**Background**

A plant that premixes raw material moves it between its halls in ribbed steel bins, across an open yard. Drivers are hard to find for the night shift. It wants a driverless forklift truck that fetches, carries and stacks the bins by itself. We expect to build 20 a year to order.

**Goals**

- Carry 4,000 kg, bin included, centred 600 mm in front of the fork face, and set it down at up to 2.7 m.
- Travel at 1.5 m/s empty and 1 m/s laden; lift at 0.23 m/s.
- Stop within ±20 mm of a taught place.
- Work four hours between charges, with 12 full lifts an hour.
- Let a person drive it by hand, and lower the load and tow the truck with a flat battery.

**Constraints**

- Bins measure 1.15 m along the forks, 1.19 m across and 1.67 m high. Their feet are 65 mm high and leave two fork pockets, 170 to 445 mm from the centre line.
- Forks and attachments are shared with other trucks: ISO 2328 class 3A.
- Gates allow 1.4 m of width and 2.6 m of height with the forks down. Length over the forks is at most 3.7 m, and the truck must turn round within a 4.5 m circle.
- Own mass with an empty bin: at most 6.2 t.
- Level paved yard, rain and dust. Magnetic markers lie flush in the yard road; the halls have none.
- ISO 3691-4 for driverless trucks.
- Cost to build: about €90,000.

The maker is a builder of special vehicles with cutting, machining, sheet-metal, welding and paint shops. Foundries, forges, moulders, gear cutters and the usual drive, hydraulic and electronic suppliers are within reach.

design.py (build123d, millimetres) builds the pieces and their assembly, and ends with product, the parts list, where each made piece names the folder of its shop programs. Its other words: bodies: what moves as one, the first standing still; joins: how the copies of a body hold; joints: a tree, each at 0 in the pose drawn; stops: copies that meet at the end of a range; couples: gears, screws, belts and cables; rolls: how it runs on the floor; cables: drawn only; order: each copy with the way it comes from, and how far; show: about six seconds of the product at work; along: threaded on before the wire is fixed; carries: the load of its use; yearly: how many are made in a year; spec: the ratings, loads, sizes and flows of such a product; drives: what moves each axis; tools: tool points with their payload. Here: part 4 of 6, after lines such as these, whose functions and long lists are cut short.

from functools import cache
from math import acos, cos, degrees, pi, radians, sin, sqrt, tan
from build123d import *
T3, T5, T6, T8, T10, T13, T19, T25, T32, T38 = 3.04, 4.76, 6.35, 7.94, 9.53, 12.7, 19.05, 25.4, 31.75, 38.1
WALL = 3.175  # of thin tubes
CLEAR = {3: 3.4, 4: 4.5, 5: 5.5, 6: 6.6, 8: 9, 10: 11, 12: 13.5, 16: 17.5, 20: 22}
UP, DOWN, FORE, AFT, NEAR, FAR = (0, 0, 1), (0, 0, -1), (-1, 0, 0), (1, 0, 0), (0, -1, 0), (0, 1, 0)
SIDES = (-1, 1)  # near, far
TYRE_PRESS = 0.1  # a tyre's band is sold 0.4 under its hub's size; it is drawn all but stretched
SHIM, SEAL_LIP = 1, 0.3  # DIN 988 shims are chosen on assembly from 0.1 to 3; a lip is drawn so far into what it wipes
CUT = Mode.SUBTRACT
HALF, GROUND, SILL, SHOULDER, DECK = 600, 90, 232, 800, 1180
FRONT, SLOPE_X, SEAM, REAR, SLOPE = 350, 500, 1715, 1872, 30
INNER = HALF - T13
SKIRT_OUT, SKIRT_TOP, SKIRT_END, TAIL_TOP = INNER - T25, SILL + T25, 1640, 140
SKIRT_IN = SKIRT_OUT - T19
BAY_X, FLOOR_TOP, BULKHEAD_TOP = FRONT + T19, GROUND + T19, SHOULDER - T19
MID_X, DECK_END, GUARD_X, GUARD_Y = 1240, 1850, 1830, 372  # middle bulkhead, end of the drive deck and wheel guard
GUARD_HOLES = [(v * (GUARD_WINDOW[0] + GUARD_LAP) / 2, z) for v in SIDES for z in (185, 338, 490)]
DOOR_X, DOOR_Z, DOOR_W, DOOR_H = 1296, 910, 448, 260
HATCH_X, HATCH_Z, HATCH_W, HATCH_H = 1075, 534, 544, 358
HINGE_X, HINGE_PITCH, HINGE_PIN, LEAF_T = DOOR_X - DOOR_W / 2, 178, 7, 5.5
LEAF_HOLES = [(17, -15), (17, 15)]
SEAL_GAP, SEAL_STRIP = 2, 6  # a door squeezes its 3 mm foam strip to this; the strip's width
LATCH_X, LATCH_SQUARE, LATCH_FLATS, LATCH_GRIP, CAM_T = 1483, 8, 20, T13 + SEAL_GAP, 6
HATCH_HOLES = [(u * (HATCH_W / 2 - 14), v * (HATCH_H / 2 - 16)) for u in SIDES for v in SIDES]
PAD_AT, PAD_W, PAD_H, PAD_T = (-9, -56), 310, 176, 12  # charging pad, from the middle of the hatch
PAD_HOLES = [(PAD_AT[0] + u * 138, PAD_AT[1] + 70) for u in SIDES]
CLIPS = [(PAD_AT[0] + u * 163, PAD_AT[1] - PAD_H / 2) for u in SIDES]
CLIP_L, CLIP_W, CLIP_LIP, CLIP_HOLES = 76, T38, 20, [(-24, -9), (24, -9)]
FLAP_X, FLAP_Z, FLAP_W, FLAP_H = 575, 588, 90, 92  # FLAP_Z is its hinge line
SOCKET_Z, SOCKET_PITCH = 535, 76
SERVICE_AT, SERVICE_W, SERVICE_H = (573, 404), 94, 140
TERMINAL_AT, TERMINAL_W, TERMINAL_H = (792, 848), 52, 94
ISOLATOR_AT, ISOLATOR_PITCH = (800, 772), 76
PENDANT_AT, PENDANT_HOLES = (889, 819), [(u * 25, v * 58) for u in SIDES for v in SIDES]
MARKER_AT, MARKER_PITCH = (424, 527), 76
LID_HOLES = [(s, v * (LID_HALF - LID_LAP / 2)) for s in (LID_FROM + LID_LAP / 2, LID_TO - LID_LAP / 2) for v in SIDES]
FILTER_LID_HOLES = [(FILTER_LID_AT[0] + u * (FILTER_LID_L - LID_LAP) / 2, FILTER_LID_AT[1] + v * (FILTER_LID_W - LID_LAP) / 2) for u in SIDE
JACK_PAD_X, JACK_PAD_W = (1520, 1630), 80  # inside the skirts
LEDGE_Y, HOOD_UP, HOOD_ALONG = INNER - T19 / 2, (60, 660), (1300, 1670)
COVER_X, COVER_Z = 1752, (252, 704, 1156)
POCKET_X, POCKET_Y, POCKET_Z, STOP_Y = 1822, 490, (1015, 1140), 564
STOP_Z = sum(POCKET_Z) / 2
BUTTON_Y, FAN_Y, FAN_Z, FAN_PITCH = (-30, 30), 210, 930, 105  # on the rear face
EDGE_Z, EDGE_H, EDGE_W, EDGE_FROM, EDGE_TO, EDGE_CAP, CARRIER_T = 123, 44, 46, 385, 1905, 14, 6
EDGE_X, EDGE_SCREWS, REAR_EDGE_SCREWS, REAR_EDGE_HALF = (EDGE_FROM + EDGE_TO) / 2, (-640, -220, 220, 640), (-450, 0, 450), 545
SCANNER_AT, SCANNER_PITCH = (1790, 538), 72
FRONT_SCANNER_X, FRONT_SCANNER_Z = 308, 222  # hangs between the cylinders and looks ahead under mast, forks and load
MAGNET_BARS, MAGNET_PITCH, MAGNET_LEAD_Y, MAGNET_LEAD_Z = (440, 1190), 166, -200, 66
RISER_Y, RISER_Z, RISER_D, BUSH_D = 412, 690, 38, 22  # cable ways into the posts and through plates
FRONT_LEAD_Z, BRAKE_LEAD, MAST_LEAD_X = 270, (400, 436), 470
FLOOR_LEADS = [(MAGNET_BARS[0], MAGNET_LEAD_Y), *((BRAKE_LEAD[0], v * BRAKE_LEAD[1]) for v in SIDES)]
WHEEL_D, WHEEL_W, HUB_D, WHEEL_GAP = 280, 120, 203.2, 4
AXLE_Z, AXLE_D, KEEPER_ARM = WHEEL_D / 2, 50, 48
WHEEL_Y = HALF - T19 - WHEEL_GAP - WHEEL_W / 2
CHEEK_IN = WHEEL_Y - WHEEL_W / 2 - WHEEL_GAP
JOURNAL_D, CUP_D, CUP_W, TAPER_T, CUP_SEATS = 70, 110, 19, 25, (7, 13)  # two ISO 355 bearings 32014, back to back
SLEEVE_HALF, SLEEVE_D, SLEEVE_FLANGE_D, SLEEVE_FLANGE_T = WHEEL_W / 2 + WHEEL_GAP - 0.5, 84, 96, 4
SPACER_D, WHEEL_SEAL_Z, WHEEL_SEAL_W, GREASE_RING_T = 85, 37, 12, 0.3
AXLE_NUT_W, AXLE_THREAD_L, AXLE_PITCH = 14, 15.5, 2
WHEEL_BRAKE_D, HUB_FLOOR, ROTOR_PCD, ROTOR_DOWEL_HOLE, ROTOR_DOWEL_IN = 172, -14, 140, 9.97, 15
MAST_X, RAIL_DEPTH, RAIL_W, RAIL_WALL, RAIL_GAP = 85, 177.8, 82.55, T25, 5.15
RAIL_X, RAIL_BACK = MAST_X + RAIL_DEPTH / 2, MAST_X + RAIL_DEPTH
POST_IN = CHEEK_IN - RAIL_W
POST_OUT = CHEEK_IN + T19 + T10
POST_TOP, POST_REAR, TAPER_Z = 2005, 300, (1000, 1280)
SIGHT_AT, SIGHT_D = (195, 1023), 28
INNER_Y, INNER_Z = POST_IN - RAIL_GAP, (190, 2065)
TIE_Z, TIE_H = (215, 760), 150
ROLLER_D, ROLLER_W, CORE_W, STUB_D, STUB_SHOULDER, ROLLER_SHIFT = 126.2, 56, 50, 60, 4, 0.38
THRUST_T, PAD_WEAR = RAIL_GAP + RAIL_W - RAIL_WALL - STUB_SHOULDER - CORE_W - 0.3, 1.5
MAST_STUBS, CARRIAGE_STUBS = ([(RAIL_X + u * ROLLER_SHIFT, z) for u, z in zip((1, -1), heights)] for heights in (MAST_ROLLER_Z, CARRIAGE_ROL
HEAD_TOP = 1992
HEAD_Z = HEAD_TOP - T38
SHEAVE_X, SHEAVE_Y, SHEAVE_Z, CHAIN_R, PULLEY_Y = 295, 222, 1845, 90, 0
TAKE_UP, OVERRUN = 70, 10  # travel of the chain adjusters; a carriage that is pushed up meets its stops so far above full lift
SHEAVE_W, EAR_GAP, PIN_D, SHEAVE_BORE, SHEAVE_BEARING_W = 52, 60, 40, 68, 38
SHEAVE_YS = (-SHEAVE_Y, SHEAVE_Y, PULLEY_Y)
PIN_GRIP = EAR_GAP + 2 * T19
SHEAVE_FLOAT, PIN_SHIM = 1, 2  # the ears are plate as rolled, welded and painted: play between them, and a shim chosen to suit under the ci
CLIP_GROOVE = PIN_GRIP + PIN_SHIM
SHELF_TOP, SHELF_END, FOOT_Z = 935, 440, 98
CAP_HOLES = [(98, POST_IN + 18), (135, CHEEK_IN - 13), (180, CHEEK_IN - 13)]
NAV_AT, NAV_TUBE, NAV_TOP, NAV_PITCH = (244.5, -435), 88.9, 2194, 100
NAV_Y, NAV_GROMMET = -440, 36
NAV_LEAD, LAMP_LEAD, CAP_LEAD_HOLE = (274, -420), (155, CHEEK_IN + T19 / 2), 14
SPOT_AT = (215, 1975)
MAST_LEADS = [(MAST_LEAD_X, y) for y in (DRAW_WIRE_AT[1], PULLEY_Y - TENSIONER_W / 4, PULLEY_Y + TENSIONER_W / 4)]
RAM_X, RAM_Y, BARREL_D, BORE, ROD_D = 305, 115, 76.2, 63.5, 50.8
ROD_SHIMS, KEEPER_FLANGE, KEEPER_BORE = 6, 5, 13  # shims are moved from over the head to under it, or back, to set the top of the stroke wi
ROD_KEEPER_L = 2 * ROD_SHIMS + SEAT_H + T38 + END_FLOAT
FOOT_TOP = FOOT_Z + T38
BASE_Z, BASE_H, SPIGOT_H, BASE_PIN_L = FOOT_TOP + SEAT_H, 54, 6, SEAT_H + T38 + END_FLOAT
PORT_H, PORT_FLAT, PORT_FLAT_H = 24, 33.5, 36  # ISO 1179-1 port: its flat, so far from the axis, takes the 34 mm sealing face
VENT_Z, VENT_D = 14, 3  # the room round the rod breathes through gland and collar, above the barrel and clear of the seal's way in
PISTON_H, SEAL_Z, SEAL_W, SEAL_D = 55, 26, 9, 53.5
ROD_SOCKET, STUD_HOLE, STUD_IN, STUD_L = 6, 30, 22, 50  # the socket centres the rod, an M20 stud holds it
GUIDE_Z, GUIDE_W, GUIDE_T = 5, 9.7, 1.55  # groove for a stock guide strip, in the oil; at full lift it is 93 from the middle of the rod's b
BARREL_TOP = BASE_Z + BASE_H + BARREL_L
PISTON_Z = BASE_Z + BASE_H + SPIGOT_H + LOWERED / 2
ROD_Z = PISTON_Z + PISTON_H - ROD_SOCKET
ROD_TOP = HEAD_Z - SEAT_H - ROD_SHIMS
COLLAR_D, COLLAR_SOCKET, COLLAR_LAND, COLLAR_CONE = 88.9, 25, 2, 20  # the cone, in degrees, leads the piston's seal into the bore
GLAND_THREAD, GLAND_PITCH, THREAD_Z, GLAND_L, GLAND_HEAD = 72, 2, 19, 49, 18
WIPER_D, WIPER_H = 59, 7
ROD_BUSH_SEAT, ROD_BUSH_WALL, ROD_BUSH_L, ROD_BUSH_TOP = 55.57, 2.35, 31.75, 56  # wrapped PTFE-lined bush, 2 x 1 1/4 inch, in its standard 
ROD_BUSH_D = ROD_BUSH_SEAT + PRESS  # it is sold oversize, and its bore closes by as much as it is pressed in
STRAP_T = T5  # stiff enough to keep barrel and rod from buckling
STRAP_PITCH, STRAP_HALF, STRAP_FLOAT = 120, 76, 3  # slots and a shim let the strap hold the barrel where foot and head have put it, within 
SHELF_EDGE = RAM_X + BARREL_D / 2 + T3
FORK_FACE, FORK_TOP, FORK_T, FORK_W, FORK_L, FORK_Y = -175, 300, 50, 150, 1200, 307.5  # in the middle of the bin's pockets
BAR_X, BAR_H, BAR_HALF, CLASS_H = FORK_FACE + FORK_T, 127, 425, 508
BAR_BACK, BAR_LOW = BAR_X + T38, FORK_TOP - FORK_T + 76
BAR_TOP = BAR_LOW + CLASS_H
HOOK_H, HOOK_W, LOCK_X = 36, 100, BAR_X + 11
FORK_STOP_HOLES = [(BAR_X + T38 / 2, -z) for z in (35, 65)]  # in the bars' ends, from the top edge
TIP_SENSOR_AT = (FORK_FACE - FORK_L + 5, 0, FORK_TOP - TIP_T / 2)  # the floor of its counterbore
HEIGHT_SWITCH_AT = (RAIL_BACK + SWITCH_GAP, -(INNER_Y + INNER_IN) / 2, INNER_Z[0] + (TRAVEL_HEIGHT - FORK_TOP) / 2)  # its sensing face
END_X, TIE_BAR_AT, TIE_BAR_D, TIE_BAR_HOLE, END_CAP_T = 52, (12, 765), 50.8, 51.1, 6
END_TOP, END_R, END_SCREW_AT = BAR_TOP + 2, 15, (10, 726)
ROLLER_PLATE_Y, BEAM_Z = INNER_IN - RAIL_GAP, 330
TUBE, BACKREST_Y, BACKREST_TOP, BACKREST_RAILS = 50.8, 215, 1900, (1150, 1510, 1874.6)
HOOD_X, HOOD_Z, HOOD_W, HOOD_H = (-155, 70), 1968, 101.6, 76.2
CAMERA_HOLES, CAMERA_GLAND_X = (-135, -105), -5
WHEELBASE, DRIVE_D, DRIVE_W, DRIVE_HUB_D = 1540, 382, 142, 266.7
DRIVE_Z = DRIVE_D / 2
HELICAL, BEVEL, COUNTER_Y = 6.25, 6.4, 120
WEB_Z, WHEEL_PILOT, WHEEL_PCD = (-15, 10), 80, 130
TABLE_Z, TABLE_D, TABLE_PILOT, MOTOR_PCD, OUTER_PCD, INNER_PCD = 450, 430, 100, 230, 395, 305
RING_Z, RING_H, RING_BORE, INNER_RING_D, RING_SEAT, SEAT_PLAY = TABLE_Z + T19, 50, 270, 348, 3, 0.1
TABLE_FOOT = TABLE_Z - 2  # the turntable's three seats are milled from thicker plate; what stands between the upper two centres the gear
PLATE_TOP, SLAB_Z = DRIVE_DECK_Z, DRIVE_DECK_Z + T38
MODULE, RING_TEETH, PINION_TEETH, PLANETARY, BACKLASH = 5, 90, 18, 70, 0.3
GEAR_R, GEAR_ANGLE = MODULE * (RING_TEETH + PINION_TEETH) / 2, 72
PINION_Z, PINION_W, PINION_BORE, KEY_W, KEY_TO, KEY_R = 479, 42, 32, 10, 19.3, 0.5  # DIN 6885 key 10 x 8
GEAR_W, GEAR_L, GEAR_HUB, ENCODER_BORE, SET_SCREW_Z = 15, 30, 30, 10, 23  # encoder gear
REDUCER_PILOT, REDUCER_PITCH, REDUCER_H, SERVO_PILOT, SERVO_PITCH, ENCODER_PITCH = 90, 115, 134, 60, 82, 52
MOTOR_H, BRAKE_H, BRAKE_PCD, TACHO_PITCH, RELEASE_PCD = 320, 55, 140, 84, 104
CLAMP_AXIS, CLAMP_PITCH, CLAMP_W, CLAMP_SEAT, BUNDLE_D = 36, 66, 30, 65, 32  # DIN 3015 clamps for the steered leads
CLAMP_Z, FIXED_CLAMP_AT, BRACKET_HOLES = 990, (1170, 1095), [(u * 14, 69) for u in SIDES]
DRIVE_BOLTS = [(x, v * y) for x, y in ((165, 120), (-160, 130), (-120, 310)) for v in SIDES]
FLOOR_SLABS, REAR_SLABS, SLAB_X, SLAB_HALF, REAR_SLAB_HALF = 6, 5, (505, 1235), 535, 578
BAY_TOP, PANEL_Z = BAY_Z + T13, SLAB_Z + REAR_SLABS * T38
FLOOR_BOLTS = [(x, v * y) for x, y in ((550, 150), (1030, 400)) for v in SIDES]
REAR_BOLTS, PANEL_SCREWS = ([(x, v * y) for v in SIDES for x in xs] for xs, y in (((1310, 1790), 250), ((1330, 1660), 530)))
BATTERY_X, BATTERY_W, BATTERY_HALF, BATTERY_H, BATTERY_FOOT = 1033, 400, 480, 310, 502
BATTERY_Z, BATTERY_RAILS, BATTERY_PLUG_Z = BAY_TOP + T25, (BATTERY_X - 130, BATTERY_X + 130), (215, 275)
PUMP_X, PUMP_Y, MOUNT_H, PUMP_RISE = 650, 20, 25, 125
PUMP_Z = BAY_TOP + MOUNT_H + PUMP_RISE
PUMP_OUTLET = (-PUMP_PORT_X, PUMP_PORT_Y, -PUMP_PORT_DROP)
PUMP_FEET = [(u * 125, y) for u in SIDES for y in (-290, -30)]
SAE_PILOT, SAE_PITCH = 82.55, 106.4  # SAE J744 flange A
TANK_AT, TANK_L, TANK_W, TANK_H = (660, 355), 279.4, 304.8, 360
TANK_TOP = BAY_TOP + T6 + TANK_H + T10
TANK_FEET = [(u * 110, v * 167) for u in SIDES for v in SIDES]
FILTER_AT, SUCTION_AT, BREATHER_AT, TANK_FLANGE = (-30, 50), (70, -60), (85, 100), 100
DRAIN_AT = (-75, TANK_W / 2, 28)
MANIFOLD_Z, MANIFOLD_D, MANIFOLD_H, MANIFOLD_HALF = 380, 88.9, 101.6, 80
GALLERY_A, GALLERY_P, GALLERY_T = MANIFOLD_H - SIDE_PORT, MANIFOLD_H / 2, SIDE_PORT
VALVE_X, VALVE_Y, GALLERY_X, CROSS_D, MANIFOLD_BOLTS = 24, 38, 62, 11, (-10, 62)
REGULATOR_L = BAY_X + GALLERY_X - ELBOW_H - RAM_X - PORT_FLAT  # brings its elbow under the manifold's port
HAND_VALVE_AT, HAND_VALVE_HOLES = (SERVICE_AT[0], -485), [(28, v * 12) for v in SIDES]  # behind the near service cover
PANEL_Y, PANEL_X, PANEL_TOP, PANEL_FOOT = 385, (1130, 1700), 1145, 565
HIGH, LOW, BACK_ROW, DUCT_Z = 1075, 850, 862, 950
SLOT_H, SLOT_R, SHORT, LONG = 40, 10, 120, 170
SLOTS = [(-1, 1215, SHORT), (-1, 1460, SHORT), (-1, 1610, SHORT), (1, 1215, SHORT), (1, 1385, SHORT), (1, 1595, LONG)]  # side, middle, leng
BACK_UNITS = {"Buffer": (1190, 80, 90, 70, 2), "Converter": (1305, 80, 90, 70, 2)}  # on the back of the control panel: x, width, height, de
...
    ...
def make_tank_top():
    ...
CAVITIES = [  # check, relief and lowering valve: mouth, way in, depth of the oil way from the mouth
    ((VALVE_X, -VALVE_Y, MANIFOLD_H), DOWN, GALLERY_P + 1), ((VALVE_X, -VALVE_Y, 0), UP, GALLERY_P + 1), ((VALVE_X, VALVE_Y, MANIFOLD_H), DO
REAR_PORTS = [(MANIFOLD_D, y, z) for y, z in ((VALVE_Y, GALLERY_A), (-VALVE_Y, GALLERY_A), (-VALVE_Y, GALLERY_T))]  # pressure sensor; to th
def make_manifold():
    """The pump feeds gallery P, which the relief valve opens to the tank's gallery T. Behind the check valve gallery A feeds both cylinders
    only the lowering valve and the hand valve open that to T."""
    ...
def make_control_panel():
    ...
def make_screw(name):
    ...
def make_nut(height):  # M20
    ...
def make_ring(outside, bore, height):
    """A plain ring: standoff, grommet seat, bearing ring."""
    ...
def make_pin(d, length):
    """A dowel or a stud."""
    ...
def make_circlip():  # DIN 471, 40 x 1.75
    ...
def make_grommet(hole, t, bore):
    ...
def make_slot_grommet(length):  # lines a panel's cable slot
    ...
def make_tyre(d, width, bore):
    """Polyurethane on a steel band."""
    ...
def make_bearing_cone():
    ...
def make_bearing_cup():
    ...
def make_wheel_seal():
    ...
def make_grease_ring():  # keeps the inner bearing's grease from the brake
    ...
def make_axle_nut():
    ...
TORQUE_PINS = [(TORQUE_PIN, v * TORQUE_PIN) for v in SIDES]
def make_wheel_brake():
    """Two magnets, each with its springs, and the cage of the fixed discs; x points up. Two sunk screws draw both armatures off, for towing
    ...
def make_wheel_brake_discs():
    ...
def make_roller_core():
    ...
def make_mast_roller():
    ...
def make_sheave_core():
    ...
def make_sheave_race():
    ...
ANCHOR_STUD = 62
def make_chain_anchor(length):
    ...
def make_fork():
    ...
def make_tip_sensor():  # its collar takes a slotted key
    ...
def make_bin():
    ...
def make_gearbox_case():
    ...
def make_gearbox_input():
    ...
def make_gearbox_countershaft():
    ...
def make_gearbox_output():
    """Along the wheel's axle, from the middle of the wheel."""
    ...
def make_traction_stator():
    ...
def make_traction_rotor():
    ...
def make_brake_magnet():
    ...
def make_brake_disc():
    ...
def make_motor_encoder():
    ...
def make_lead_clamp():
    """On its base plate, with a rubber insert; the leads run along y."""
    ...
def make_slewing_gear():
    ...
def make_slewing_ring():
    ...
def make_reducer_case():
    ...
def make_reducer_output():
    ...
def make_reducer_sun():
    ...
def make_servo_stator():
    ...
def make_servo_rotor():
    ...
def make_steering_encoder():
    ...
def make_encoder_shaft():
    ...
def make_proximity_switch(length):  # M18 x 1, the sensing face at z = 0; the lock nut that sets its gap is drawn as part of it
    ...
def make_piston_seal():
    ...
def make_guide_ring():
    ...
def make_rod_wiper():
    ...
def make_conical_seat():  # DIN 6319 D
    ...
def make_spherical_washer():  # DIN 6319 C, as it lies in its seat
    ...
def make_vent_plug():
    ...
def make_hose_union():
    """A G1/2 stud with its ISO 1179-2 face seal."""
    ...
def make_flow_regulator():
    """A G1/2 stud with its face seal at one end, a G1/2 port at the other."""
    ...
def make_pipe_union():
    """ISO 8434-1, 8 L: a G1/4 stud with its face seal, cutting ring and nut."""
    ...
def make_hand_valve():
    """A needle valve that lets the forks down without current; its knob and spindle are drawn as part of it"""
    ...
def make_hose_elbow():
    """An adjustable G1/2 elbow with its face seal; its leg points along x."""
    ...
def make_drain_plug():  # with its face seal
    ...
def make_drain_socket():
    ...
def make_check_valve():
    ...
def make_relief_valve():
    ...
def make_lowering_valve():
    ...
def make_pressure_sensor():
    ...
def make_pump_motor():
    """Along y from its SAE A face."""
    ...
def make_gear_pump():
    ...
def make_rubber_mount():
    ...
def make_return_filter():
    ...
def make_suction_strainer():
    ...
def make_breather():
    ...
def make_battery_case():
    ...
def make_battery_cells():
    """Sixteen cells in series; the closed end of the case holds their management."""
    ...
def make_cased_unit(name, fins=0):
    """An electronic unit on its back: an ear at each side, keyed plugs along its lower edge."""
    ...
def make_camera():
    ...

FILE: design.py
@cache
def make_remote_guard():
    with BuildPart() as guard:
        upright(outline((-112, 84), (-104, 84), (-104, 132, 10), (104, 132, 10), (104, 84), (112, 84), (112, 140, 18), (-112, 140, 18)), 10, y=-30)
        block(wide(4), wide(5, -30), (84, 134))
    return guard.part


@cache
def make_remote_stick():
    with BuildPart() as stick:
        turned((0, 84), (22, 84), (8, 100), (5, 100), (5, 110), (10, 112), (10, 126, 3), (0, 126))
    return stick.part


@cache
def make_remote_stop():
    with BuildPart() as button:
        turned((0, 0), (19, 0), (19, 12, 5), (0, 14))
    return button.part


@cache
def make_tiller_base():
    with BuildPart() as base:
        flat(panel(wide(66), wide(66), 8), 0, TILLER_BASE)
        disc(50, (0, 30))
        disc(60, (30, 38))
        disc(24, (0, 38), CUT)
        holes(level(TILLER_HOLES, 0), UP, CLEAR[6], TILLER_BASE)
    return base.part


def arm_spigot(z, length):
    flat(panel(wide(ARM_X / 2 - WALL - 0.1), wide(ARM_Y / 2 - WALL - 0.1), 4), z, length)


@cache
def make_tiller_swivel():
    with BuildPart() as swivel:
        rows = ((TILLER_BASE + 0.2, 56, 56, 48), (45, 56, 56, 46), (75, 49, 52, 36), (95, 38, 46, 22), (SWIVEL_TOP, 30, 42, 12))  # z, half length, half width, corner
        loft([Pos(0, 0, z) * panel(wide(x), wide(y), r) for z, x, y, r in rows])
        disc(50.1, (0, 30), CUT)
        disc(60.2, (29.9, 38.1), CUT)
        disc(14, (0, FOLD_Z), CUT, (8, 0))
        r, floor, fold = ARM_X / 2, FOLD_Z - ARM_X / 2, radians(FOLD_ANGLE)
        heel = r * tan(pi / 4 - fold / 2)  # the slot's front stops the upright arm, its slope the folded one
        upright(outline((-r, floor), (heel, floor), (heel + (SWIVEL_TOP - floor) * tan(fold), SWIVEL_TOP), (-r, SWIVEL_TOP)), ARM_Y + 1, CUT)
        through_wall([(0, FOLD_Z)], FOLD_PIN + 0.1, 120)
        for v in SIDES:
            seats = [(x, v * DOME_SEAT, z) for x, z in DOME_SCREWS]
            holes(seats, (0, v, 0), 8.5, 6)
            holes(seats, (0, -v, 0), 4, 11)
    return swivel.part


@cache
def make_tiller_knuckle():  # a spring raises it; upright and right down, its switch sets the brakes
    with BuildPart() as knuckle:
        rod((0, -ARM_Y / 2, FOLD_Z), FAR, ARM_X - 3, ARM_Y)
        rod((0, -DOME_SEAT, FOLD_Z), FAR, FOLD_PIN, 2 * DOME_SEAT)
        flat(panel(wide(ARM_X / 2), wide(ARM_Y / 2), 2 * WALL), FOLD_Z + 8, SWIVEL_TOP - FOLD_Z - 8)
        arm_spigot(SWIVEL_TOP, 40)
        disc(14, (FOLD_Z, SWIVEL_TOP + 40), CUT, (8, 0))
        block(wide(ARM_X / 2), wide(7), (FOLD_Z - ARM_X / 2, FOLD_Z + 8), CUT)  # room for the lead to bend
        for v in SIDES:
            holes([(0, v * ARM_Y / 2, SWIVEL_TOP + ARM_PIN)], (0, -v, 0), 8, 24)
    return knuckle.part


HEAD_PLANE = Plane((0, 0, HEAD_AT), x_dir=FAR, z_dir=(cos(radians(HEAD_LEAN)), 0, -sin(radians(HEAD_LEAN))))  # across, up the head, to the rear
GRIP_HALF, GRIP_TOP, GRIP_D, HEAD_SPIGOT = 186, 165, 32, 100
HORN_KEY, WING_KEY = (62, 42), (18, 34)
HORN_PLACE = HEAD_PLANE.location * Pos(0, 138, -34) * Rot(0, 180, 0)
WING_PLACES = [HEAD_PLANE.location * Pos(v * y, z, -11) * Rot(0, 180, v * 27) for v in SIDES for y, z in ((64, 84), (88, 72))]


@cache
def make_tiller_head():
    with BuildPart() as head:
        rows = ((0, 28, 41, 12), (50, 33, 42, 14), (130, 37, 43, 16), (185, 38, 43, 18), (215, 30, 38, 18), (228, 16, 26, 12))  # height, half depth, half width, corner
        loft([Pos(z * tan(radians(HEAD_LEAN)), 0, HEAD_AT + z) * panel(wide(x), wide(y), r) for z, x, y, r in rows])
        arm_spigot(HEAD_AT - HEAD_SPIGOT, HEAD_SPIGOT)
        loop = (HEAD_PLANE * outline((0, 16, 200), (GRIP_HALF, 42, 68), (GRIP_HALF, GRIP_TOP, 58), (-GRIP_HALF, GRIP_TOP, 58), (-GRIP_HALF, 42, 68))).wire()
        sweep(Face(Wire.make_circle(GRIP_D / 2, Plane(loop @ 0, z_dir=loop % 0))), loop)
        for v in SIDES:
            extrude(HEAD_PLANE.offset(-11) * outline((v * 25, 24), (v * 110, 34), (v * 160, 60), (v * 25, 128)), amount=22, dir=HEAD_PLANE.z_dir)
        extrude(HORN_PLACE * panel(wide(HORN_KEY[0] / 2), wide(HORN_KEY[1] / 2), 4), amount=12, dir=-HEAD_PLANE.z_dir, mode=CUT)
        holes([(-ARM_X / 2, 0, z) for z in HEAD_SCREWS], AFT, 8, 24)
    return head.part


@cache
def make_tiller_throttle():
    with BuildPart() as throttle:
        turned((GRIP_D / 2, 0), (30, 0, 3), (30, 18, 8), (20, 26), (GRIP_D / 2, 26))
    return throttle.part


@cache
def make_tiller_key(w, h):
    with BuildPart() as key:
        flat(panel(wide(w / 2), wide(h / 2), 4), 0, 6)
    return key.part


# ================================================================ places
HERE = Location()
DRIVE = Pos(WHEELBASE, 0, 0)
DRIVE_AXLE = at((WHEELBASE, 0, DRIVE_Z), FAR)
MOTOR = DRIVE * Pos(0, 0, RING_Z)
REDUCER, STEERING_ENCODER = DRIVE * Pos(*GEAR_AT, PLATE_TOP), DRIVE * Pos(*ENCODER_AT, PLATE_TOP)
PINION_TURN, ENCODER_TURN = (Rot(0, 0, v * GEAR_ANGLE + 180 + 180 / PINION_TEETH) for v in (1, -1))  # a gap faces the ring
ENCODER_GEAR = STEERING_ENCODER * ENCODER_TURN * Pos(0, 0, -64)
LIMIT_L = PLATE_TOP - RING_Z - 4
WHEELS = [Plane((0, s * WHEEL_Y, AXLE_Z), x_dir=UP, z_dir=(0, s, 0)).location for s in SIDES]
WHEEL_BRAKES = [wheel * Pos(0, 0, -SLEEVE_HALF) for wheel in WHEELS]
BEARINGS = [wheel * Pos(0, 0, z) * Rot(turn, 0, 0) for wheel in WHEELS for z, turn in zip(CUP_SEATS, (180, 0))]
KEEPERS = [Plane((0, s * HALF, AXLE_Z), x_dir=UP, z_dir=(0, s, 0)).location for s in SIDES]
STUBS = [at((x, s * y, z), (0, s, 0)) for y, seats in ((INNER_Y, MAST_STUBS), (ROLLER_PLATE_Y, CARRIAGE_STUBS)) for s in SIDES for x, z in seats]
SHEAVE_WAYS = (FAR, NEAR, FAR)  # the way that each pin goes in
SHEAVES = [at((SHEAVE_X, y, SHEAVE_Z), way) for y, way in zip(SHEAVE_YS, SHEAVE_WAYS)]
ANCHORS = [Pos(SHEAVE_X + u * CHAIN_R, s * SHEAVE_Y, z) for u, z in ((1, SHELF_TOP), (-1, BEAM_Z + T19)) for s in SIDES]
END_CAPS = [*(at((TIE_BAR_AT[0], s * BAR_HALF, TIE_BAR_AT[1]), (0, s, 0)) for s in SIDES), DRIVE * at((*GEAR_AT, PINION_Z), DOWN),
            *(at((RAM_X, s * RAM_Y, BASE_Z - BASE_PIN_L), DOWN) for s in SIDES)]
RAM_SEATS = [*pair(RAM_Y, RAM_X, FOOT_TOP), *(at((RAM_X, s * RAM_Y, HEAD_Z), DOWN) for s in SIDES)]
REGULATORS = [Plane((RAM_X + PORT_FLAT, s * RAM_Y, BASE_Z + PORT_H), x_dir=(0, s, 0), z_dir=AFT).location for s in SIDES]
LIDS = SLOPE_PLANE.offset(SEAL_GAP).location
FORK_STOPS = [facing(s, FORK_STOP_HOLES[0][0], BAR_TOP, BAR_HALF) * Rot(0, 0, 90 + 90 * s) for s in SIDES]
LEAD_CLAMPS = [Plane((WHEELBASE, CLAMP_AXIS, CLAMP_Z), x_dir=AFT, z_dir=NEAR).location, Plane((FIXED_CLAMP_AT[0], PANEL_Y - T6, FIXED_CLAMP_AT[1]), x_dir=UP, z_dir=NEAR).location]
CAMERA = Pos(0, 0, HOOD_Z + HOOD_H / 2)
NAVIGATION = Pos(NAV_AT[0], NAV_Y, NAV_TOP + T6)
SPOTS = [Pos(SPOT_AT[0], s * POST_OUT, SPOT_AT[1]) * Rot(0, 0, 90 + 90 * s) for s in SIDES]
DOORS, HATCHES, LATCHES = ([facing(s, x, z) for s in SIDES] for x, z in ((DOOR_X, DOOR_Z), (HATCH_X, HATCH_Z), (LATCH_X, DOOR_Z)))
FLAP = Plane((FLAP_X, -HALF, FLAP_Z), x_dir=DOWN, z_dir=NEAR).location
HINGES = [*(facing(s, HINGE_X, DOOR_Z + n * HINGE_PITCH / 2) for s in SIDES for n in SIDES), FLAP * Pos(0, 0, T13)]
MARKERS = [facing(s, *MARKER_AT) for s in SIDES]
ISOLATOR, SOCKET = facing(-1, *ISOLATOR_AT, INNER), facing(-1, FLAP_X, SOCKET_Z, INNER)
SIDE_EDGES = [Pos(EDGE_X, s * SKIRT_OUT, EDGE_Z) * Rot(0, 0, 90 * s) for s in SIDES]
REAR_EDGE = Pos(REAR, 0, EDGE_Z)
EDGE_CAPS = [edge * Pos(0, n * (half + EDGE_CAP / 2), 0) for edge, half in zip((*SIDE_EDGES, REAR_EDGE), (EDGE_TO - EDGE_X, EDGE_TO - EDGE_X, REAR_EDGE_HALF)) for n in SIDES]
SCANNERS = [place * Rot(180, 0, 0) for place in (*pair(SCANNER_AT[1], SCANNER_AT[0], SILL), Pos(FRONT_SCANNER_X, 0, FRONT_SCANNER_Z) * Rot(0, 0, 90))]
BUTTONS = [*(at((POCKET_X, s * STOP_Y, STOP_Z), AFT) for s in SIDES), *(at((REAR, y, STOP_Z), AFT) for y in BUTTON_Y)]

PUMP, TANK, MANIFOLD = Pos(PUMP_X, PUMP_Y, PUMP_Z), Pos(*TANK_AT, BAY_TOP), Pos(BAY_X, 0, MANIFOLD_Z)
TANK_LID, HAND_VALVE = Pos(*TANK_AT, TANK_TOP), Pos(*HAND_VALVE_AT, BAY_TOP)
FILTER, SUCTION = TANK_LID * Pos(*FILTER_AT) * Rot(0, 0, -90), TANK_LID * Pos(*SUCTION_AT)
UNIONS = [MANIFOLD * at((x, s * MANIFOLD_HALF, z), (0, s, 0)) for s, x, z in ((-1, GALLERY_X, GALLERY_A), (1, GALLERY_X, GALLERY_A), (1, VALVE_X, GALLERY_T))]
ELBOWS = [place * Plane(port, x_dir=UP, z_dir=way).location for place, port, way in ((PUMP, PUMP_OUTLET, FORE), (MANIFOLD, (VALVE_X, -MANIFOLD_HALF, GALLERY_P), NEAR))]
ELBOWS += [place * Pos(0, 0, REGULATOR_L) for place in REGULATORS]
CHECK_VALVE, RELIEF_VALVE, LOWERING_VALVE = (MANIFOLD * Pos(mouth) * Rot(180 * (way == UP), 0, 0) for mouth, way, _ in CAVITIES)
SENSOR_PORT, *PIPE_UNIONS = (MANIFOLD * at(port, AFT) for port in REAR_PORTS)
DRAIN = TANK * at(DRAIN_AT, FAR)
BOARD = facing(-1, BOARD_X, LOW, PANEL_Y - T6 + STANDOFF)
BUSHES = [*(Pos(point) for point in level(FLOOR_LEADS, FLOOR_TOP) + level(MAST_LEADS, SHOULDER)), at((BAY_X, 0, FRONT_LEAD_Z), AFT), at((BAY_X, *HEIGHT_SWITCH_AT[1:]), AFT)]
CAP_GROMMETS = [*((LAMP_LEAD[0], s * LAMP_LEAD[1]) for s in SIDES), (NAV_LEAD[0], -NAV_LEAD[1])]
TILLER, TABLET, REMOTE = Pos(TILLER_X, 0, DECK), Pos(*TABLET_AT, DECK), Pos(*REMOTE_AT, DECK)


def on(places, points, z=0, way=UP):
    """Screw places at the points of each place, their heads toward way."""
    return [place * at((x, y, z), way) for place in places for x, y in points]


def unit_screws(*names):
    return [Plane(p, z_dir=Plane(CASED[name][0]).z_dir).location for name in names for p in ears(name, 4)]


MIDDLE = [(0, 0)]
SCREWS = {  # name: standard, places. All are class 8.8 or better and set with medium threadlocker, as are the pistons' studs and the glands.
    "Floor ballast bolt": ("ISO4762 M20x260", on([HERE], FLOOR_BOLTS, BAY_TOP)),
    "Rear ballast bolt": ("ISO4762 M20x220", on([HERE], REAR_BOLTS, PANEL_Z)),
    "Panel screw": ("ISO4762 M8x20", on([HERE], PANEL_SCREWS, PANEL_Z + T6)),
    "Drive bolt": ("ISO4762 M16x65", on([DRIVE], DRIVE_BOLTS, SLAB_Z)),
    "Ring bolt": ("ISO4762 M12x50", on([DRIVE], circle_of(INNER_PCD, 12, 15), PLATE_TOP)),
    "Turntable bolt": ("ISO4762 M12x45", on([DRIVE], circle_of(OUTER_PCD, 12, 15), TABLE_FOOT, DOWN)),
    "Motor bolt": ("ISO4762 M12x50", on([MOTOR], circle_of(MOTOR_PCD, 8, 22.5), 14)),
    "Brake screw": ("ISO4762 M8x70", on([MOTOR], circle_of(BRAKE_PCD, 3), MOTOR_H + BRAKE_H)),
    "Motor encoder screw": ("ISO4762 M5x12", on([MOTOR], row_of(TACHO_PITCH), MOTOR_H + BRAKE_H + 4)),
    "Bracket screw": ("ISO4762 M6x16", on([MOTOR], BRACKET_HOLES, MOTOR_H + BRAKE_H + T6)),
    "Clamp screw": ("ISO4762 M6x70", on(LEAD_CLAMPS, row_of(CLAMP_PITCH), CLAMP_SEAT)),
    "Guard screw": ("ISO4762 M6x10", [at((GUARD_X + T3, y, z), AFT) for y, z in GUARD_HOLES]),
    "Wheel bolt": ("ISO4762 M16x45", on([DRIVE_AXLE], circle_of(WHEEL_PCD, 6), WEB_Z[0], DOWN)),
    "Reducer screw": ("ISO4762 M8x30", on([REDUCER], square_of(REDUCER_PITCH), 14)),
    "Servo screw": ("ISO4762 M6x20", on([REDUCER], square_of(SERVO_PITCH), REDUCER_H + 10)),
    "Steering encoder screw": ("ISO4762 M5x16", on([STEERING_ENCODER], square_of(ENCODER_PITCH), 6)),
    "Gear set screw": ("ISO4026 M5x10", on([ENCODER_GEAR], [(14.5, 0)], SET_SCREW_Z, AFT)),
    "End cap screw": ("ISO10642 M8x20", on(END_CAPS, MIDDLE, END_CAP_T)),
    "End plate screw": ("ISO4762 M6x12", [facing(s, *END_SCREW_AT, BAR_HALF) for s in SIDES]),
    "Fork stop screw": ("ISO10642 M8x20", on(FORK_STOPS, [(0, z) for _, z in FORK_STOP_HOLES], T6)),
    "Axle screw": ("ISO10642 M10x25", on(KEEPERS, MIDDLE, T10)),
    "Keeper bolt": ("ISO4762 M10x25", on(KEEPERS, [(KEEPER_ARM, 0)], T10)),
    "Torque screw": ("ISO4762 M12x20", on(WHEEL_BRAKES, TORQUE_PINS, 0, DOWN)),
    "Thrust pad screw": ("ISO10642 M6x16", on(STUBS, MIDDLE, STUB_SHOULDER + CORE_W + THRUST_T - PAD_WEAR)),
    "Cap screw": ("ISO10642 M8x25", on([HERE], [(x, s * y) for s in SIDES for x, y in CAP_HOLES], POST_TOP)),
    "Rod bolt": ("ISO4762 M12x90", on(pair(RAM_Y, RAM_X), MIDDLE, ROD_TOP + ROD_KEEPER_L + KEEPER_FLANGE)),
    "Strap screw": ("ISO4762 M8x20", on(pair(RAM_Y, RAM_X), [(BARREL_D / 2 - STRAP_T, u) for u, _ in row_of(STRAP_PITCH)], SHELF_TOP - T19 / 2, FORE)),
    "Fork lock": ("ISO4762 M16x45", on(pair(FORK_Y, LOCK_X), MIDDLE, BAR_TOP + HOOK_H)),
    "Camera screw": ("ISO10642 M3x10", on([CAMERA], [(x, 0) for x in CAMERA_HOLES], HOOD_H / 2)),
    "Navigation screw": ("ISO4762 M5x12", on([NAVIGATION], square_of(NAV_PITCH), 7)),
    "Edge screw": ("ISO10642 M6x20", on(SIDE_EDGES, [(CARRIER_T, y) for y in EDGE_SCREWS], 0, AFT) + on([REAR_EDGE], [(CARRIER_T, y) for y in REAR_EDGE_SCREWS], 0, AFT)),
    "Scanner screw": ("ISO4762 M5x16", on(SCANNERS, row_of(SCANNER_PITCH), 6)),
    "Magnetic bar screw": ("ISO10642 M5x45", on([HERE], [(x, u) for x in MAGNET_BARS for u, _ in row_of(MAGNET_PITCH)], GROUND - T13 - 21.5, DOWN)),
    "Battery bolt": ("ISO4762 M10x30", on([HERE], [(x, v * BATTERY_FOOT) for v in SIDES for x in BATTERY_RAILS], BATTERY_Z + 8)),
    "Pump motor screw": ("ISO4762 M8x20", on([PUMP], PUMP_FEET, 12 - PUMP_RISE)),
    "Pump bolt": ("ISO4762 M10x30", on([PUMP], [(u, 12) for u, _ in row_of(SAE_PITCH)], 0, FAR)),
    "Tank screw": ("ISO4762 M8x16", on([TANK], TANK_FEET, T6)),
    "Tank flange screw": ("ISO4762 M8x20", on([FILTER, SUCTION], row_of(TANK_FLANGE), 10)),
    "Hand valve screw": ("ISO4762 M5x16", on([HAND_VALVE], HAND_VALVE_HOLES, 6)),
    "Manifold bolt": ("ISO4762 M8x100", on([MANIFOLD], [(MANIFOLD_D, y) for y in MANIFOLD_BOLTS], GALLERY_P, AFT)),
    "Control unit screw": ("ISO4762 M5x10", unit_screws(*PANEL_UNITS[-1], *BACK_UNITS)),
    "Power unit screw": ("ISO4762 M5x10", unit_screws(*PANEL_UNITS[1])),
    "Chassis unit screw": ("ISO4762 M5x12", unit_screws("Horn", "Inertial unit", "Draw-wire encoder", "Lead tensioner")),
    "Carriage unit screw": ("ISO4762 M5x12", unit_screws("Load sensor", "Junction box")),
    "Board screw": ("ISO4762 M3x6", on([BOARD], BOARD_HOLES, BOARD_T)),
    "Wall unit screw": ("ISO4762 M5x16", on([ISOLATOR, SOCKET], row_of(SOCKET_PITCH), -6, DOWN)),
    "Handle screw": ("ISO4762 M4x12", on([ISOLATOR], MIDDLE, T13 + 26)),
    "Pendant screw": ("ISO7380 M4x16", on([facing(-1, *PENDANT_AT)], PENDANT_HOLES, 5)),
    "Marker screw": ("ISO7380 M4x16", on(MARKERS, row_of(MARKER_PITCH), 8)),
    "Leaf screw": ("ISO10642 M5x10", on(HINGES, LEAF_HOLES, LEAF_T)),
    "Wing screw": ("ISO10642 M5x16", on(HINGES[:4], [(-u, v) for u, v in LEAF_HOLES], LEAF_T)),
    "Flap screw": ("ISO10642 M5x25", on(HINGES[4:], [(-u, v) for u, v in LEAF_HOLES], LEAF_T)),
    "Cam screw": ("ISO7380 M5x8", on(LATCHES, MIDDLE, -LATCH_GRIP - CAM_T - 0.05, DOWN)),
    "Hatch screw": ("ISO10642 M5x12", on(HATCHES, HATCH_HOLES)),
    "Charging pad screw": ("ISO10642 M5x16", on(HATCHES[:1], PAD_HOLES, PAD_T)),
    "Clip screw": ("ISO10642 M5x25", on([HATCHES[0] * Pos(*clip) for clip in CLIPS], CLIP_HOLES, T19)),
    "Small cover screw": ("ISO10642 M5x12", [facing(s, x, z + v * (h / 2 - 12), HALF + T5)
                                             for s, (x, z), h in ((-1, SERVICE_AT, SERVICE_H), (1, SERVICE_AT, SERVICE_H), (-1, TERMINAL_AT, TERMINAL_H)) for v in SIDES]),
    "Hood screw": ("ISO10642 M5x16", on([SLOPE_PLANE.location], [(s, v * LEDGE_Y) for s in HOOD_UP for v in SIDES]) + on([HERE], [(x, v * LEDGE_Y) for x in HOOD_ALONG for v in SIDES], DECK)),
    "Lid screw": ("ISO10642 M5x12", on([LIDS], LID_HOLES + FILTER_LID_HOLES, T5)),
    "Cover screw": ("ISO7380 M10x12", [facing(s, COVER_X, z) for s in SIDES for z in COVER_Z]),
    "Fan screw": ("ISO7380 M4x12", [at((REAR, FAN_Y + u, FAN_Z + v), AFT) for u, v in square_of(FAN_PITCH)]),
    "Tiller screw": ("ISO4762 M6x20", on([TILLER], TILLER_HOLES, TILLER_BASE)),
    "Arm screw": ("ISO7380 M8x20", [*(TILLER * at((-ARM_X / 2, 0, z), FORE) for z in HEAD_SCREWS), *(TILLER * facing(s, 0, SWIVEL_TOP + ARM_PIN, ARM_Y / 2) for s in SIDES)]),
    "Dome screw": ("ISO7380 M4x10", [TILLER * facing(s, x, z, DOME_SEAT) for s in SIDES for x, z in DOME_SCREWS]),
    "Tablet screw": ("ISO7380 M4x12", on([TABLET], square_of(TABLET_PITCH), -T5, DOWN)),
}


def screws(name):
    standard, places = SCREWS[name]
    return [place * make_screw(standard) for place in places]


def cased(name, fins=0):
    return CASED[name][0] * make_cased_unit(name, fins)


if __name__ == "__main__":
    assembly = Compound(children=[
        HERE * make_floor(),  # Floor-1
        HERE * make_front_bulkhead(),  # Front bulkhead-1
        HERE * make_middle_bulkhead(),  # Middle bulkhead-1
        *[place * make_skirt() for place in pair(SKIRT_IN + T19 / 2)],  # Skirt
        *[place * make_sill() for place in pair(SKIRT_OUT + T25 / 2)],  # Sill
        HERE * make_tail_bar(),  # Tail bar-1
        HERE * make_tail_shelf(),  # Tail shelf-1
        HERE * make_wheel_guard(),  # Wheel guard-1
        HERE * make_guard_cover(),  # Guard cover-1
        HERE * make_drive_deck(),  # Drive deck-1
        Pos(0, T13 / 2 - HALF, 0) * make_near_wall(),  # Near wall-1
        Pos(0, HALF - T13 / 2, 0) * make_far_wall(),  # Far wall-1
        *[place * make_door_frame() for place in DOORS],  # Door frame
        *[place * make_hatch_frame() for place in HATCHES],  # Hatch frame
        HERE * make_shoulder(),  # Shoulder-1
        *[place * make_ledge() for place in pair(LEDGE_Y)],  # Ledge
        HERE * make_deck_beam(),  # Deck beam-1
        *[place * make_cover_tab() for place in pair(HALF - T3 - T10 / 2)],  # Cover tab
        *[place * make_scanner_plate() for place in pair(SCANNER_AT[1])],  # Scanner plate
        HERE * make_scanner_bracket(),  # Scanner bracket-1
        HERE * make_switch_bracket(),  # Switch bracket-1
        HERE * make_gutter(),  # Gutter-1
        *[place * make_lifting_lug() for place in pair(INNER - T19 / 2)],  # Lifting lug
        *[place * make_jack_pad() for place in pair(SKIRT_IN - JACK_PAD_W / 2)],  # Jack pad
        *[place * make_outer_cheek() for place in pair(HALF - T19 / 2)],  # Outer cheek
        *[place * make_inner_cheek() for place in pair(CHEEK_IN - T19 / 2)],  # Inner cheek
        *[place * make_housing_top() for place in pair(WHEEL_Y)],  # Housing top
        *[Pos(MAST_X + 35, s * POST_OUT, 0) * Rot(0, 0, 90 - 90 * s) * make_gusset() for s in SIDES],  # Gusset
        Pos(RAIL_X, -CHEEK_IN, 0) * make_near_rail(),  # Near rail-1
        Pos(RAIL_X, CHEEK_IN, 0) * Rot(0, 0, 180) * make_far_rail(),  # Far rail-1
        *[place * make_knee() for place in pair(CHEEK_IN - T19 / 2)],  # Knee
        *[place * make_post_side() for place in pair(POST_OUT - T10 / 2)],  # Post side
        *[place * make_post_inside() for place in pair(POST_IN + T10 / 2)],  # Post inside
        *[place * make_post_back() for place in pair((POST_IN + POST_OUT) / 2)],  # Post back
        *[place * make_post_front() for place in pair(CHEEK_IN + T19 / 2)],  # Post front
        HERE * make_mast_foot(),  # Mast foot-1
        HERE * make_anchor_shelf(),  # Anchor shelf-1
        HERE * make_anchor_web(),  # Anchor web-1
        HERE * make_top_tie(),  # Top tie-1
        HERE * make_near_cap(),  # Near cap-1
        HERE * make_far_cap(),  # Far cap-1
        Pos(*NAV_AT, 0) * make_scanner_post(),  # Scanner post-1
        NAVIGATION * Pos(0, 0, -T6) * make_scanner_seat(),  # Scanner seat-1
        *[facing(s, *SIGHT_AT, POST_OUT) * make_grommet(SIGHT_D, T10, 0) for s in SIDES],  # Blanking plug
        *[place * make_grommet(BUSH_D, T19, 10) for place in BUSHES],  # Cable bush
        *[at((BAY_X, s * RISER_Y, RISER_Z), AFT) * make_grommet(RISER_D, T19, 32) for s in SIDES],  # Loom bush
        *[Pos(x, y, POST_TOP) * make_grommet(CAP_LEAD_HOLE, T10, 5) for x, y in CAP_GROMMETS],  # Cap grommet
        *[facing(s, x, DUCT_Z, PANEL_Y) * make_slot_grommet(SHORT) for s, x, _ in SLOTS[:-1]],  # Slot grommet
        facing(1, SLOTS[-1][1], DUCT_Z, PANEL_Y) * make_slot_grommet(LONG),  # Long slot grommet-1

        *[place * make_load_hub() for place in WHEELS],  # Load hub
        *[place * make_tyre(WHEEL_D, WHEEL_W, HUB_D - TYRE_PRESS) for place in WHEELS],  # Load tyre
        *[place * make_bearing_cup() for place in BEARINGS],  # Bearing cup
        *[place * make_bearing_cone() for place in BEARINGS],  # Bearing cone
        *[place * make_grease_ring() for place in BEARINGS[::2]],  # Grease ring
        *[place * Pos(0, 0, WHEEL_SEAL_Z) * make_wheel_seal() for place in WHEELS],  # Wheel seal
        *[place * Pos(0, 0, TAPER_T) * make_wheel_spacer() for place in BEARINGS[1::2]],  # Wheel spacer
        *[place * make_axle_sleeve() for place in WHEELS],  # Axle sleeve
        *[place * Pos(0, 0, SLEEVE_HALF - AXLE_NUT_W) * make_axle_nut() for place in WHEELS],  # Axle nut
        *[place * make_wheel_brake() for place in WHEEL_BRAKES],  # Wheel brake
        *[place * make_wheel_brake_discs() for place in WHEEL_BRAKES],  # Wheel brake discs
        *[place * make_pin(10, 20) for place in on(WHEELS, circle_of(ROTOR_PCD, 4, 45), HUB_FLOOR + ROTOR_DOWEL_IN, DOWN)],  # Brake dowel
        *[place * make_axle_pin() for place in KEEPERS],  # Axle pin
        *[place * make_axle_keeper() for place in KEEPERS],  # Axle keeper

        Pos(RAIL_X, -INNER_Y, 0) * make_inner_rail(),  # Inner rail-1
        Pos(RAIL_X, INNER_Y, 0) * Rot(0, 0, 180) * make_far_inner_rail(),  # Far inner rail-1
        *[Pos(0, 0, z) * make_inner_tie() for z in TIE_Z],  # Inner tie
        HERE * make_mast_head(),  # Mast head-1
        *[place * make_carriage_stop() for place in pair(RAM_Y)],  # Carriage stop
        *[Pos(SHEAVE_X, y + n * (EAR_GAP + T19) / 2, SHEAVE_Z) * make_sheave_ear() for y in SHEAVE_YS for n in SIDES],  # Sheave ear

        *[place * make_chain_sheave() for place in SHEAVES[:2]],  # Chain sheave
        SHEAVES[2] * make_cable_pulley(),  # Cable pulley-1
        *[place * make_sheave_race() for place in SHEAVES],  # Sheave race
        *[place * make_sheave_core() for place in SHEAVES],  # Sheave core
        *[place * Rot(90 - 90 * n, 0, 0) * Pos(0, 0, SHEAVE_BEARING_W / 2) * make_sheave_spacer() for place in SHEAVES for n in SIDES],  # Sheave spacer
        *[place * Pos(0, 0, -PIN_GRIP / 2) * make_sheave_pin() for place in SHEAVES],  # Sheave pin
        *[place * Pos(0, 0, PIN_GRIP / 2) * make_ring(50, PIN_D + 0.1, PIN_SHIM) for place in SHEAVES],  # Pin shim
        *[place * Pos(0, 0, CLIP_GROOVE - PIN_GRIP / 2 + 0.05) * make_circlip() for place in SHEAVES],  # Circlip
        *[place * make_roller_stub() for place in STUBS],  # Roller stub
        *[place * Pos(0, 0, STUB_SHOULDER - SHIM) * make_ring(75, STUB_D + 0.1, SHIM) for place in STUBS],  # Roller shim
        *[place * Pos(0, 0, STUB_SHOULDER) * make_roller_core() for place in STUBS],  # Roller core
        *[place * Pos(0, 0, STUB_SHOULDER) * make_mast_roller() for place in STUBS],  # Mast roller
        *[place * Pos(0, 0, STUB_SHOULDER + CORE_W) * make_thrust_pad() for place in STUBS],  # Thrust pad
        *[place * Pos(0, 0, 10 + TAKE_UP) * make_chain_anchor(ANCHOR_STUD + TAKE_UP) for place in ANCHORS[:2]],  # Chain adjuster
        *[place * Pos(0, 0, 10) * make_chain_anchor(ANCHOR_STUD) for place in ANCHORS[2:]],  # Chain anchor
        *[place * make_nut(10) for place in ANCHORS],  # Anchor locknut
        *[place * Pos(0, 0, -T19 - 18) * make_nut(18) for place in ANCHORS],  # Anchor nut
        *[place * Pos(0, 0, -T19 - 28) * make_nut(10) for place in ANCHORS],  # Jam nut

        *[place * make_cylinder_base() for place in pair(RAM_Y, RAM_X, BASE_Z)],  # Cylinder base
        *[place * make_cylinder_barrel() for place in pair(RAM_Y, RAM_X, BASE_Z + BASE_H)],  # Cylinder barrel
        *[place * make_cylinder_collar() for place in pair(RAM_Y, RAM_X, BARREL_TOP)],  # Cylinder collar
        *[at((RAM_X + COLLAR_D / 2, s * RAM_Y, BARREL_TOP + VENT_Z), AFT) * make_vent_plug() for s in SIDES],  # Vent plug
        *[place * make_cylinder_gland() for place in pair(RAM_Y, RAM_X, BARREL_TOP)],  # Cylinder gland
        *[place * make_rod_wiper() for place in pair(RAM_Y, RAM_X, BARREL_TOP + GLAND_L + GLAND_HEAD - WIPER_H)],  # Rod wiper
        *[place * make_piston() for place in pair(RAM_Y, RAM_X, PISTON_Z)],  # Piston
        *[place * make_piston_seal() for place in pair(RAM_Y, RAM_X, PISTON_Z + SEAL_Z)],  # Piston seal
        *[place * make_guide_ring() for place in pair(RAM_Y, RAM_X, PISTON_Z + GUIDE_Z)],  # Guide ring
        *[place * make_pin(20, STUD_L) for place in pair(RAM_Y, RAM_X, ROD_Z - STUD_IN)],  # Piston stud
        *[place * make_piston_rod() for place in pair(RAM_Y, RAM_X, ROD_Z)],  # Piston rod
        *[place * make_cylinder_strap() for place in pair(RAM_Y, RAM_X, SHELF_TOP - T19 / 2)],  # Cylinder strap
        *[place * make_strap_shim() for place in pair(RAM_Y, SHELF_EDGE - T3, SHELF_TOP - T19 / 2)],  # Strap shim
        *[place * make_ring(ROD_BUSH_D, ROD_BUSH_D - 2 * ROD_BUSH_WALL, ROD_BUSH_L) for place in pair(RAM_Y, RAM_X, BARREL_TOP + ROD_BUSH_TOP - ROD_BUSH_L)],  # Rod bush
        *[place * make_conical_seat() for place in RAM_SEATS],  # Conical seat
        *[place * make_spherical_washer() for place in RAM_SEATS],  # Spherical washer
        *[place * make_ring(32, 22, ROD_SHIMS) for z in (ROD_TOP, HEAD_TOP) for place in pair(RAM_Y, RAM_X, z)],  # Rod shims
        *[place * make_rod_keeper() for place in pair(RAM_Y, RAM_X, ROD_TOP)],  # Rod keeper
        *[place * make_flow_regulator() for place in REGULATORS],  # Flow regulator

        Pos(0, 0, BAR_TOP) * make_hook_bar(),  # Hook bar-1
        Pos(0, 0, BAR_LOW) * Rot(180, 0, 0) * make_hook_bar(),  # Hook bar-2
        *[place * make_end_plate() for place in pair(BAR_HALF - T19 / 2)],  # End plate
        *[place * make_roller_plate() for place in pair(ROLLER_PLATE_Y - T25 / 2)],  # Roller plate
        *[place * make_end_cover() for place in pair((BAR_HALF - T19 + ROLLER_PLATE_Y - T25) / 2)],  # End cover
        HERE * make_anchor_beam(),  # Anchor beam-1
        at((TIE_BAR_AT[0], 0, TIE_BAR_AT[1]), FAR) * make_tie_bar(),  # Tie bar-1
        *[place * make_end_cap() for place in END_CAPS],  # End cap
        HERE * make_sensor_plate(),  # Sensor plate-1
        *[place * make_backrest_post() for place in pair(BACKREST_Y, BAR_BACK + TUBE / 2)],  # Backrest post
        *[Pos(BAR_BACK - TUBE / 2, 0, z) * make_backrest_rail() for z in BACKREST_RAILS],  # Backrest rail
        Pos(BAR_BACK - TUBE / 2, 0, 0) * make_camera_stand(),  # Camera stand-1
        CAMERA * make_camera_hood(),  # Camera hood-1
        CAMERA * make_hood_end(),  # Hood end-1
        CAMERA * make_camera(),  # Camera-1
        CAMERA * at((CAMERA_GLAND_X, -HOOD_W / 2, 0), NEAR) * make_grommet(20, WALL, 9),  # Grommet-1
        cased("Load sensor"),  # Load sensor-1
        cased("Junction box"),  # Junction box-1
        *[place * make_fork() for place in pair(FORK_Y)],  # Fork
        *[place * at(TIP_SENSOR_AT, FORE) * make_tip_sensor() for place in pair(FORK_Y)],  # Tip sensor
        *[place * make_fork_stop() for place in FORK_STOPS],  # Fork stop
        HERE * make_bin(),  # Bin-1

        DRIVE * make_drive_plate(),  # Drive plate-1
        DRIVE * make_slewing_ring(),  # Slewing ring-1
        DRIVE * make_slewing_gear(),  # Slewing gear-1
        DRIVE * make_turntable(),  # Turntable-1
        DRIVE * make_gearbox_case(),  # Gearbox case-1
        DRIVE * make_gearbox_input(),  # Gearbox input-1
        DRIVE * Pos(0, COUNTER_Y, 0) * make_gearbox_countershaft(),  # Gearbox countershaft-1
        DRIVE_AXLE * make_gearbox_output(),  # Gearbox output-1
        DRIVE_AXLE * make_drive_hub(),  # Drive hub-1
        DRIVE_AXLE * make_tyre(DRIVE_D, DRIVE_W, DRIVE_HUB_D - TYRE_PRESS),  # Drive tyre-1
        MOTOR * make_traction_stator(),  # Traction stator-1
        MOTOR * make_traction_rotor(),  # Traction rotor-1
        MOTOR * Pos(0, 0, MOTOR_H) * make_brake_magnet(),  # Brake magnet-1
        MOTOR * Pos(0, 0, MOTOR_H) * make_brake_disc(),  # Brake disc-1
        MOTOR * Pos(0, 0, MOTOR_H + BRAKE_H) * make_motor_encoder(),  # Motor encoder-1
        DRIVE * make_lead_bracket(),  # Lead bracket-1
        *[place * make_lead_clamp() for place in LEAD_CLAMPS],  # Lead clamp
        REDUCER * make_reducer_case(),  # Reducer case-1
        REDUCER * PINION_TURN * make_reducer_output(),  # Reducer output-1
        REDUCER * make_reducer_sun(),  # Reducer sun-1
        REDUCER * Pos(0, 0, REDUCER_H) * make_servo_stator(),  # Servo stator-1
        REDUCER * Pos(0, 0, REDUCER_H) * make_servo_rotor(),  # Servo rotor-1
        DRIVE * Pos(*GEAR_AT, PINION_Z) * PINION_TURN * make_steering_pinion(),  # Steering pinion-1
        STEERING_ENCODER * make_steering_encoder(),  # Steering encoder-1
        STEERING_ENCODER * ENCODER_TURN * make_encoder_shaft(),  # Encoder shaft-1
        ENCODER_GEAR * make_encoder_gear(),  # Encoder gear-1
        *[DRIVE * Pos(x, y, PLATE_TOP - 100) * make_pin(20, 100) for x, y in STOP_PINS],  # Stop dowel
        *[DRIVE * Pos(x, y, PLATE_TOP - LIMIT_L) * make_proximity_switch(LIMIT_L) for x, y in LIMIT_SWITCHES],  # Steering limit switch

        *[Pos(0, 0, FLOOR_TOP + k * T38) * make_floor_slab() for k in range(FLOOR_SLABS)],  # Floor slab
        *[Pos(0, 0, SLAB_Z + k * T38) * make_rear_slab() for k in range(REAR_SLABS - 1)],  # Rear slab
        Pos(0, 0, PANEL_Z - T38) * make_top_slab(),  # Top slab-1
        HERE * make_bay_plate(),  # Bay plate-1
        *[Pos(x, 0, BAY_TOP) * make_battery_rail() for x in BATTERY_RAILS],  # Battery rail
        Pos(BATTERY_X, 0, BATTERY_Z) * make_battery_case(),  # Battery case-1
        Pos(BATTERY_X, 0, BATTERY_Z) * make_battery_cells(),  # Battery cells-1
        *[Pos(PUMP_X + x, PUMP_Y + y, BAY_TOP) * make_rubber_mount() for x, y in PUMP_FEET],  # Rubber mount
        PUMP * make_pump_motor(),  # Pump motor-1
        PUMP * make_gear_pump(),  # Gear pump-1
        TANK * make_tank_bottom(),  # Tank bottom-1
        TANK * make_tank_shell(),  # Tank shell-1
        DRAIN * make_drain_socket(),  # Drain socket-1
        DRAIN * Pos(0, 0, 17) * make_drain_plug(),  # Drain plug-1
        TANK_LID * make_tank_top(),  # Tank top-1
        FILTER * make_return_filter(),  # Return filter-1
        SUCTION * make_suction_strainer(),  # Suction strainer-1
        TANK_LID * Pos(*BREATHER_AT) * make_breather(),  # Breather-1
        MANIFOLD * make_manifold(),  # Manifold-1
        RELIEF_VALVE * make_relief_valve(),  # Relief valve-1
        LOWERING_VALVE * make_lowering_valve(),  # Lowering valve-1
        CHECK_VALVE * make_check_valve(),  # Check valve-1
        SENSOR_PORT * make_pressure_sensor(),  # Pressure sensor-1
        *[place * make_pipe_union() for place in PIPE_UNIONS],  # Pipe union
        HAND_VALVE * make_hand_valve(),  # Hand valve-1
        *[place * make_hose_elbow() for place in ELBOWS],  # Hose elbow
        *[place * make_hose_union() for place in UNIONS],  # Hose union

        HERE * make_control_panel(),  # Control panel-1
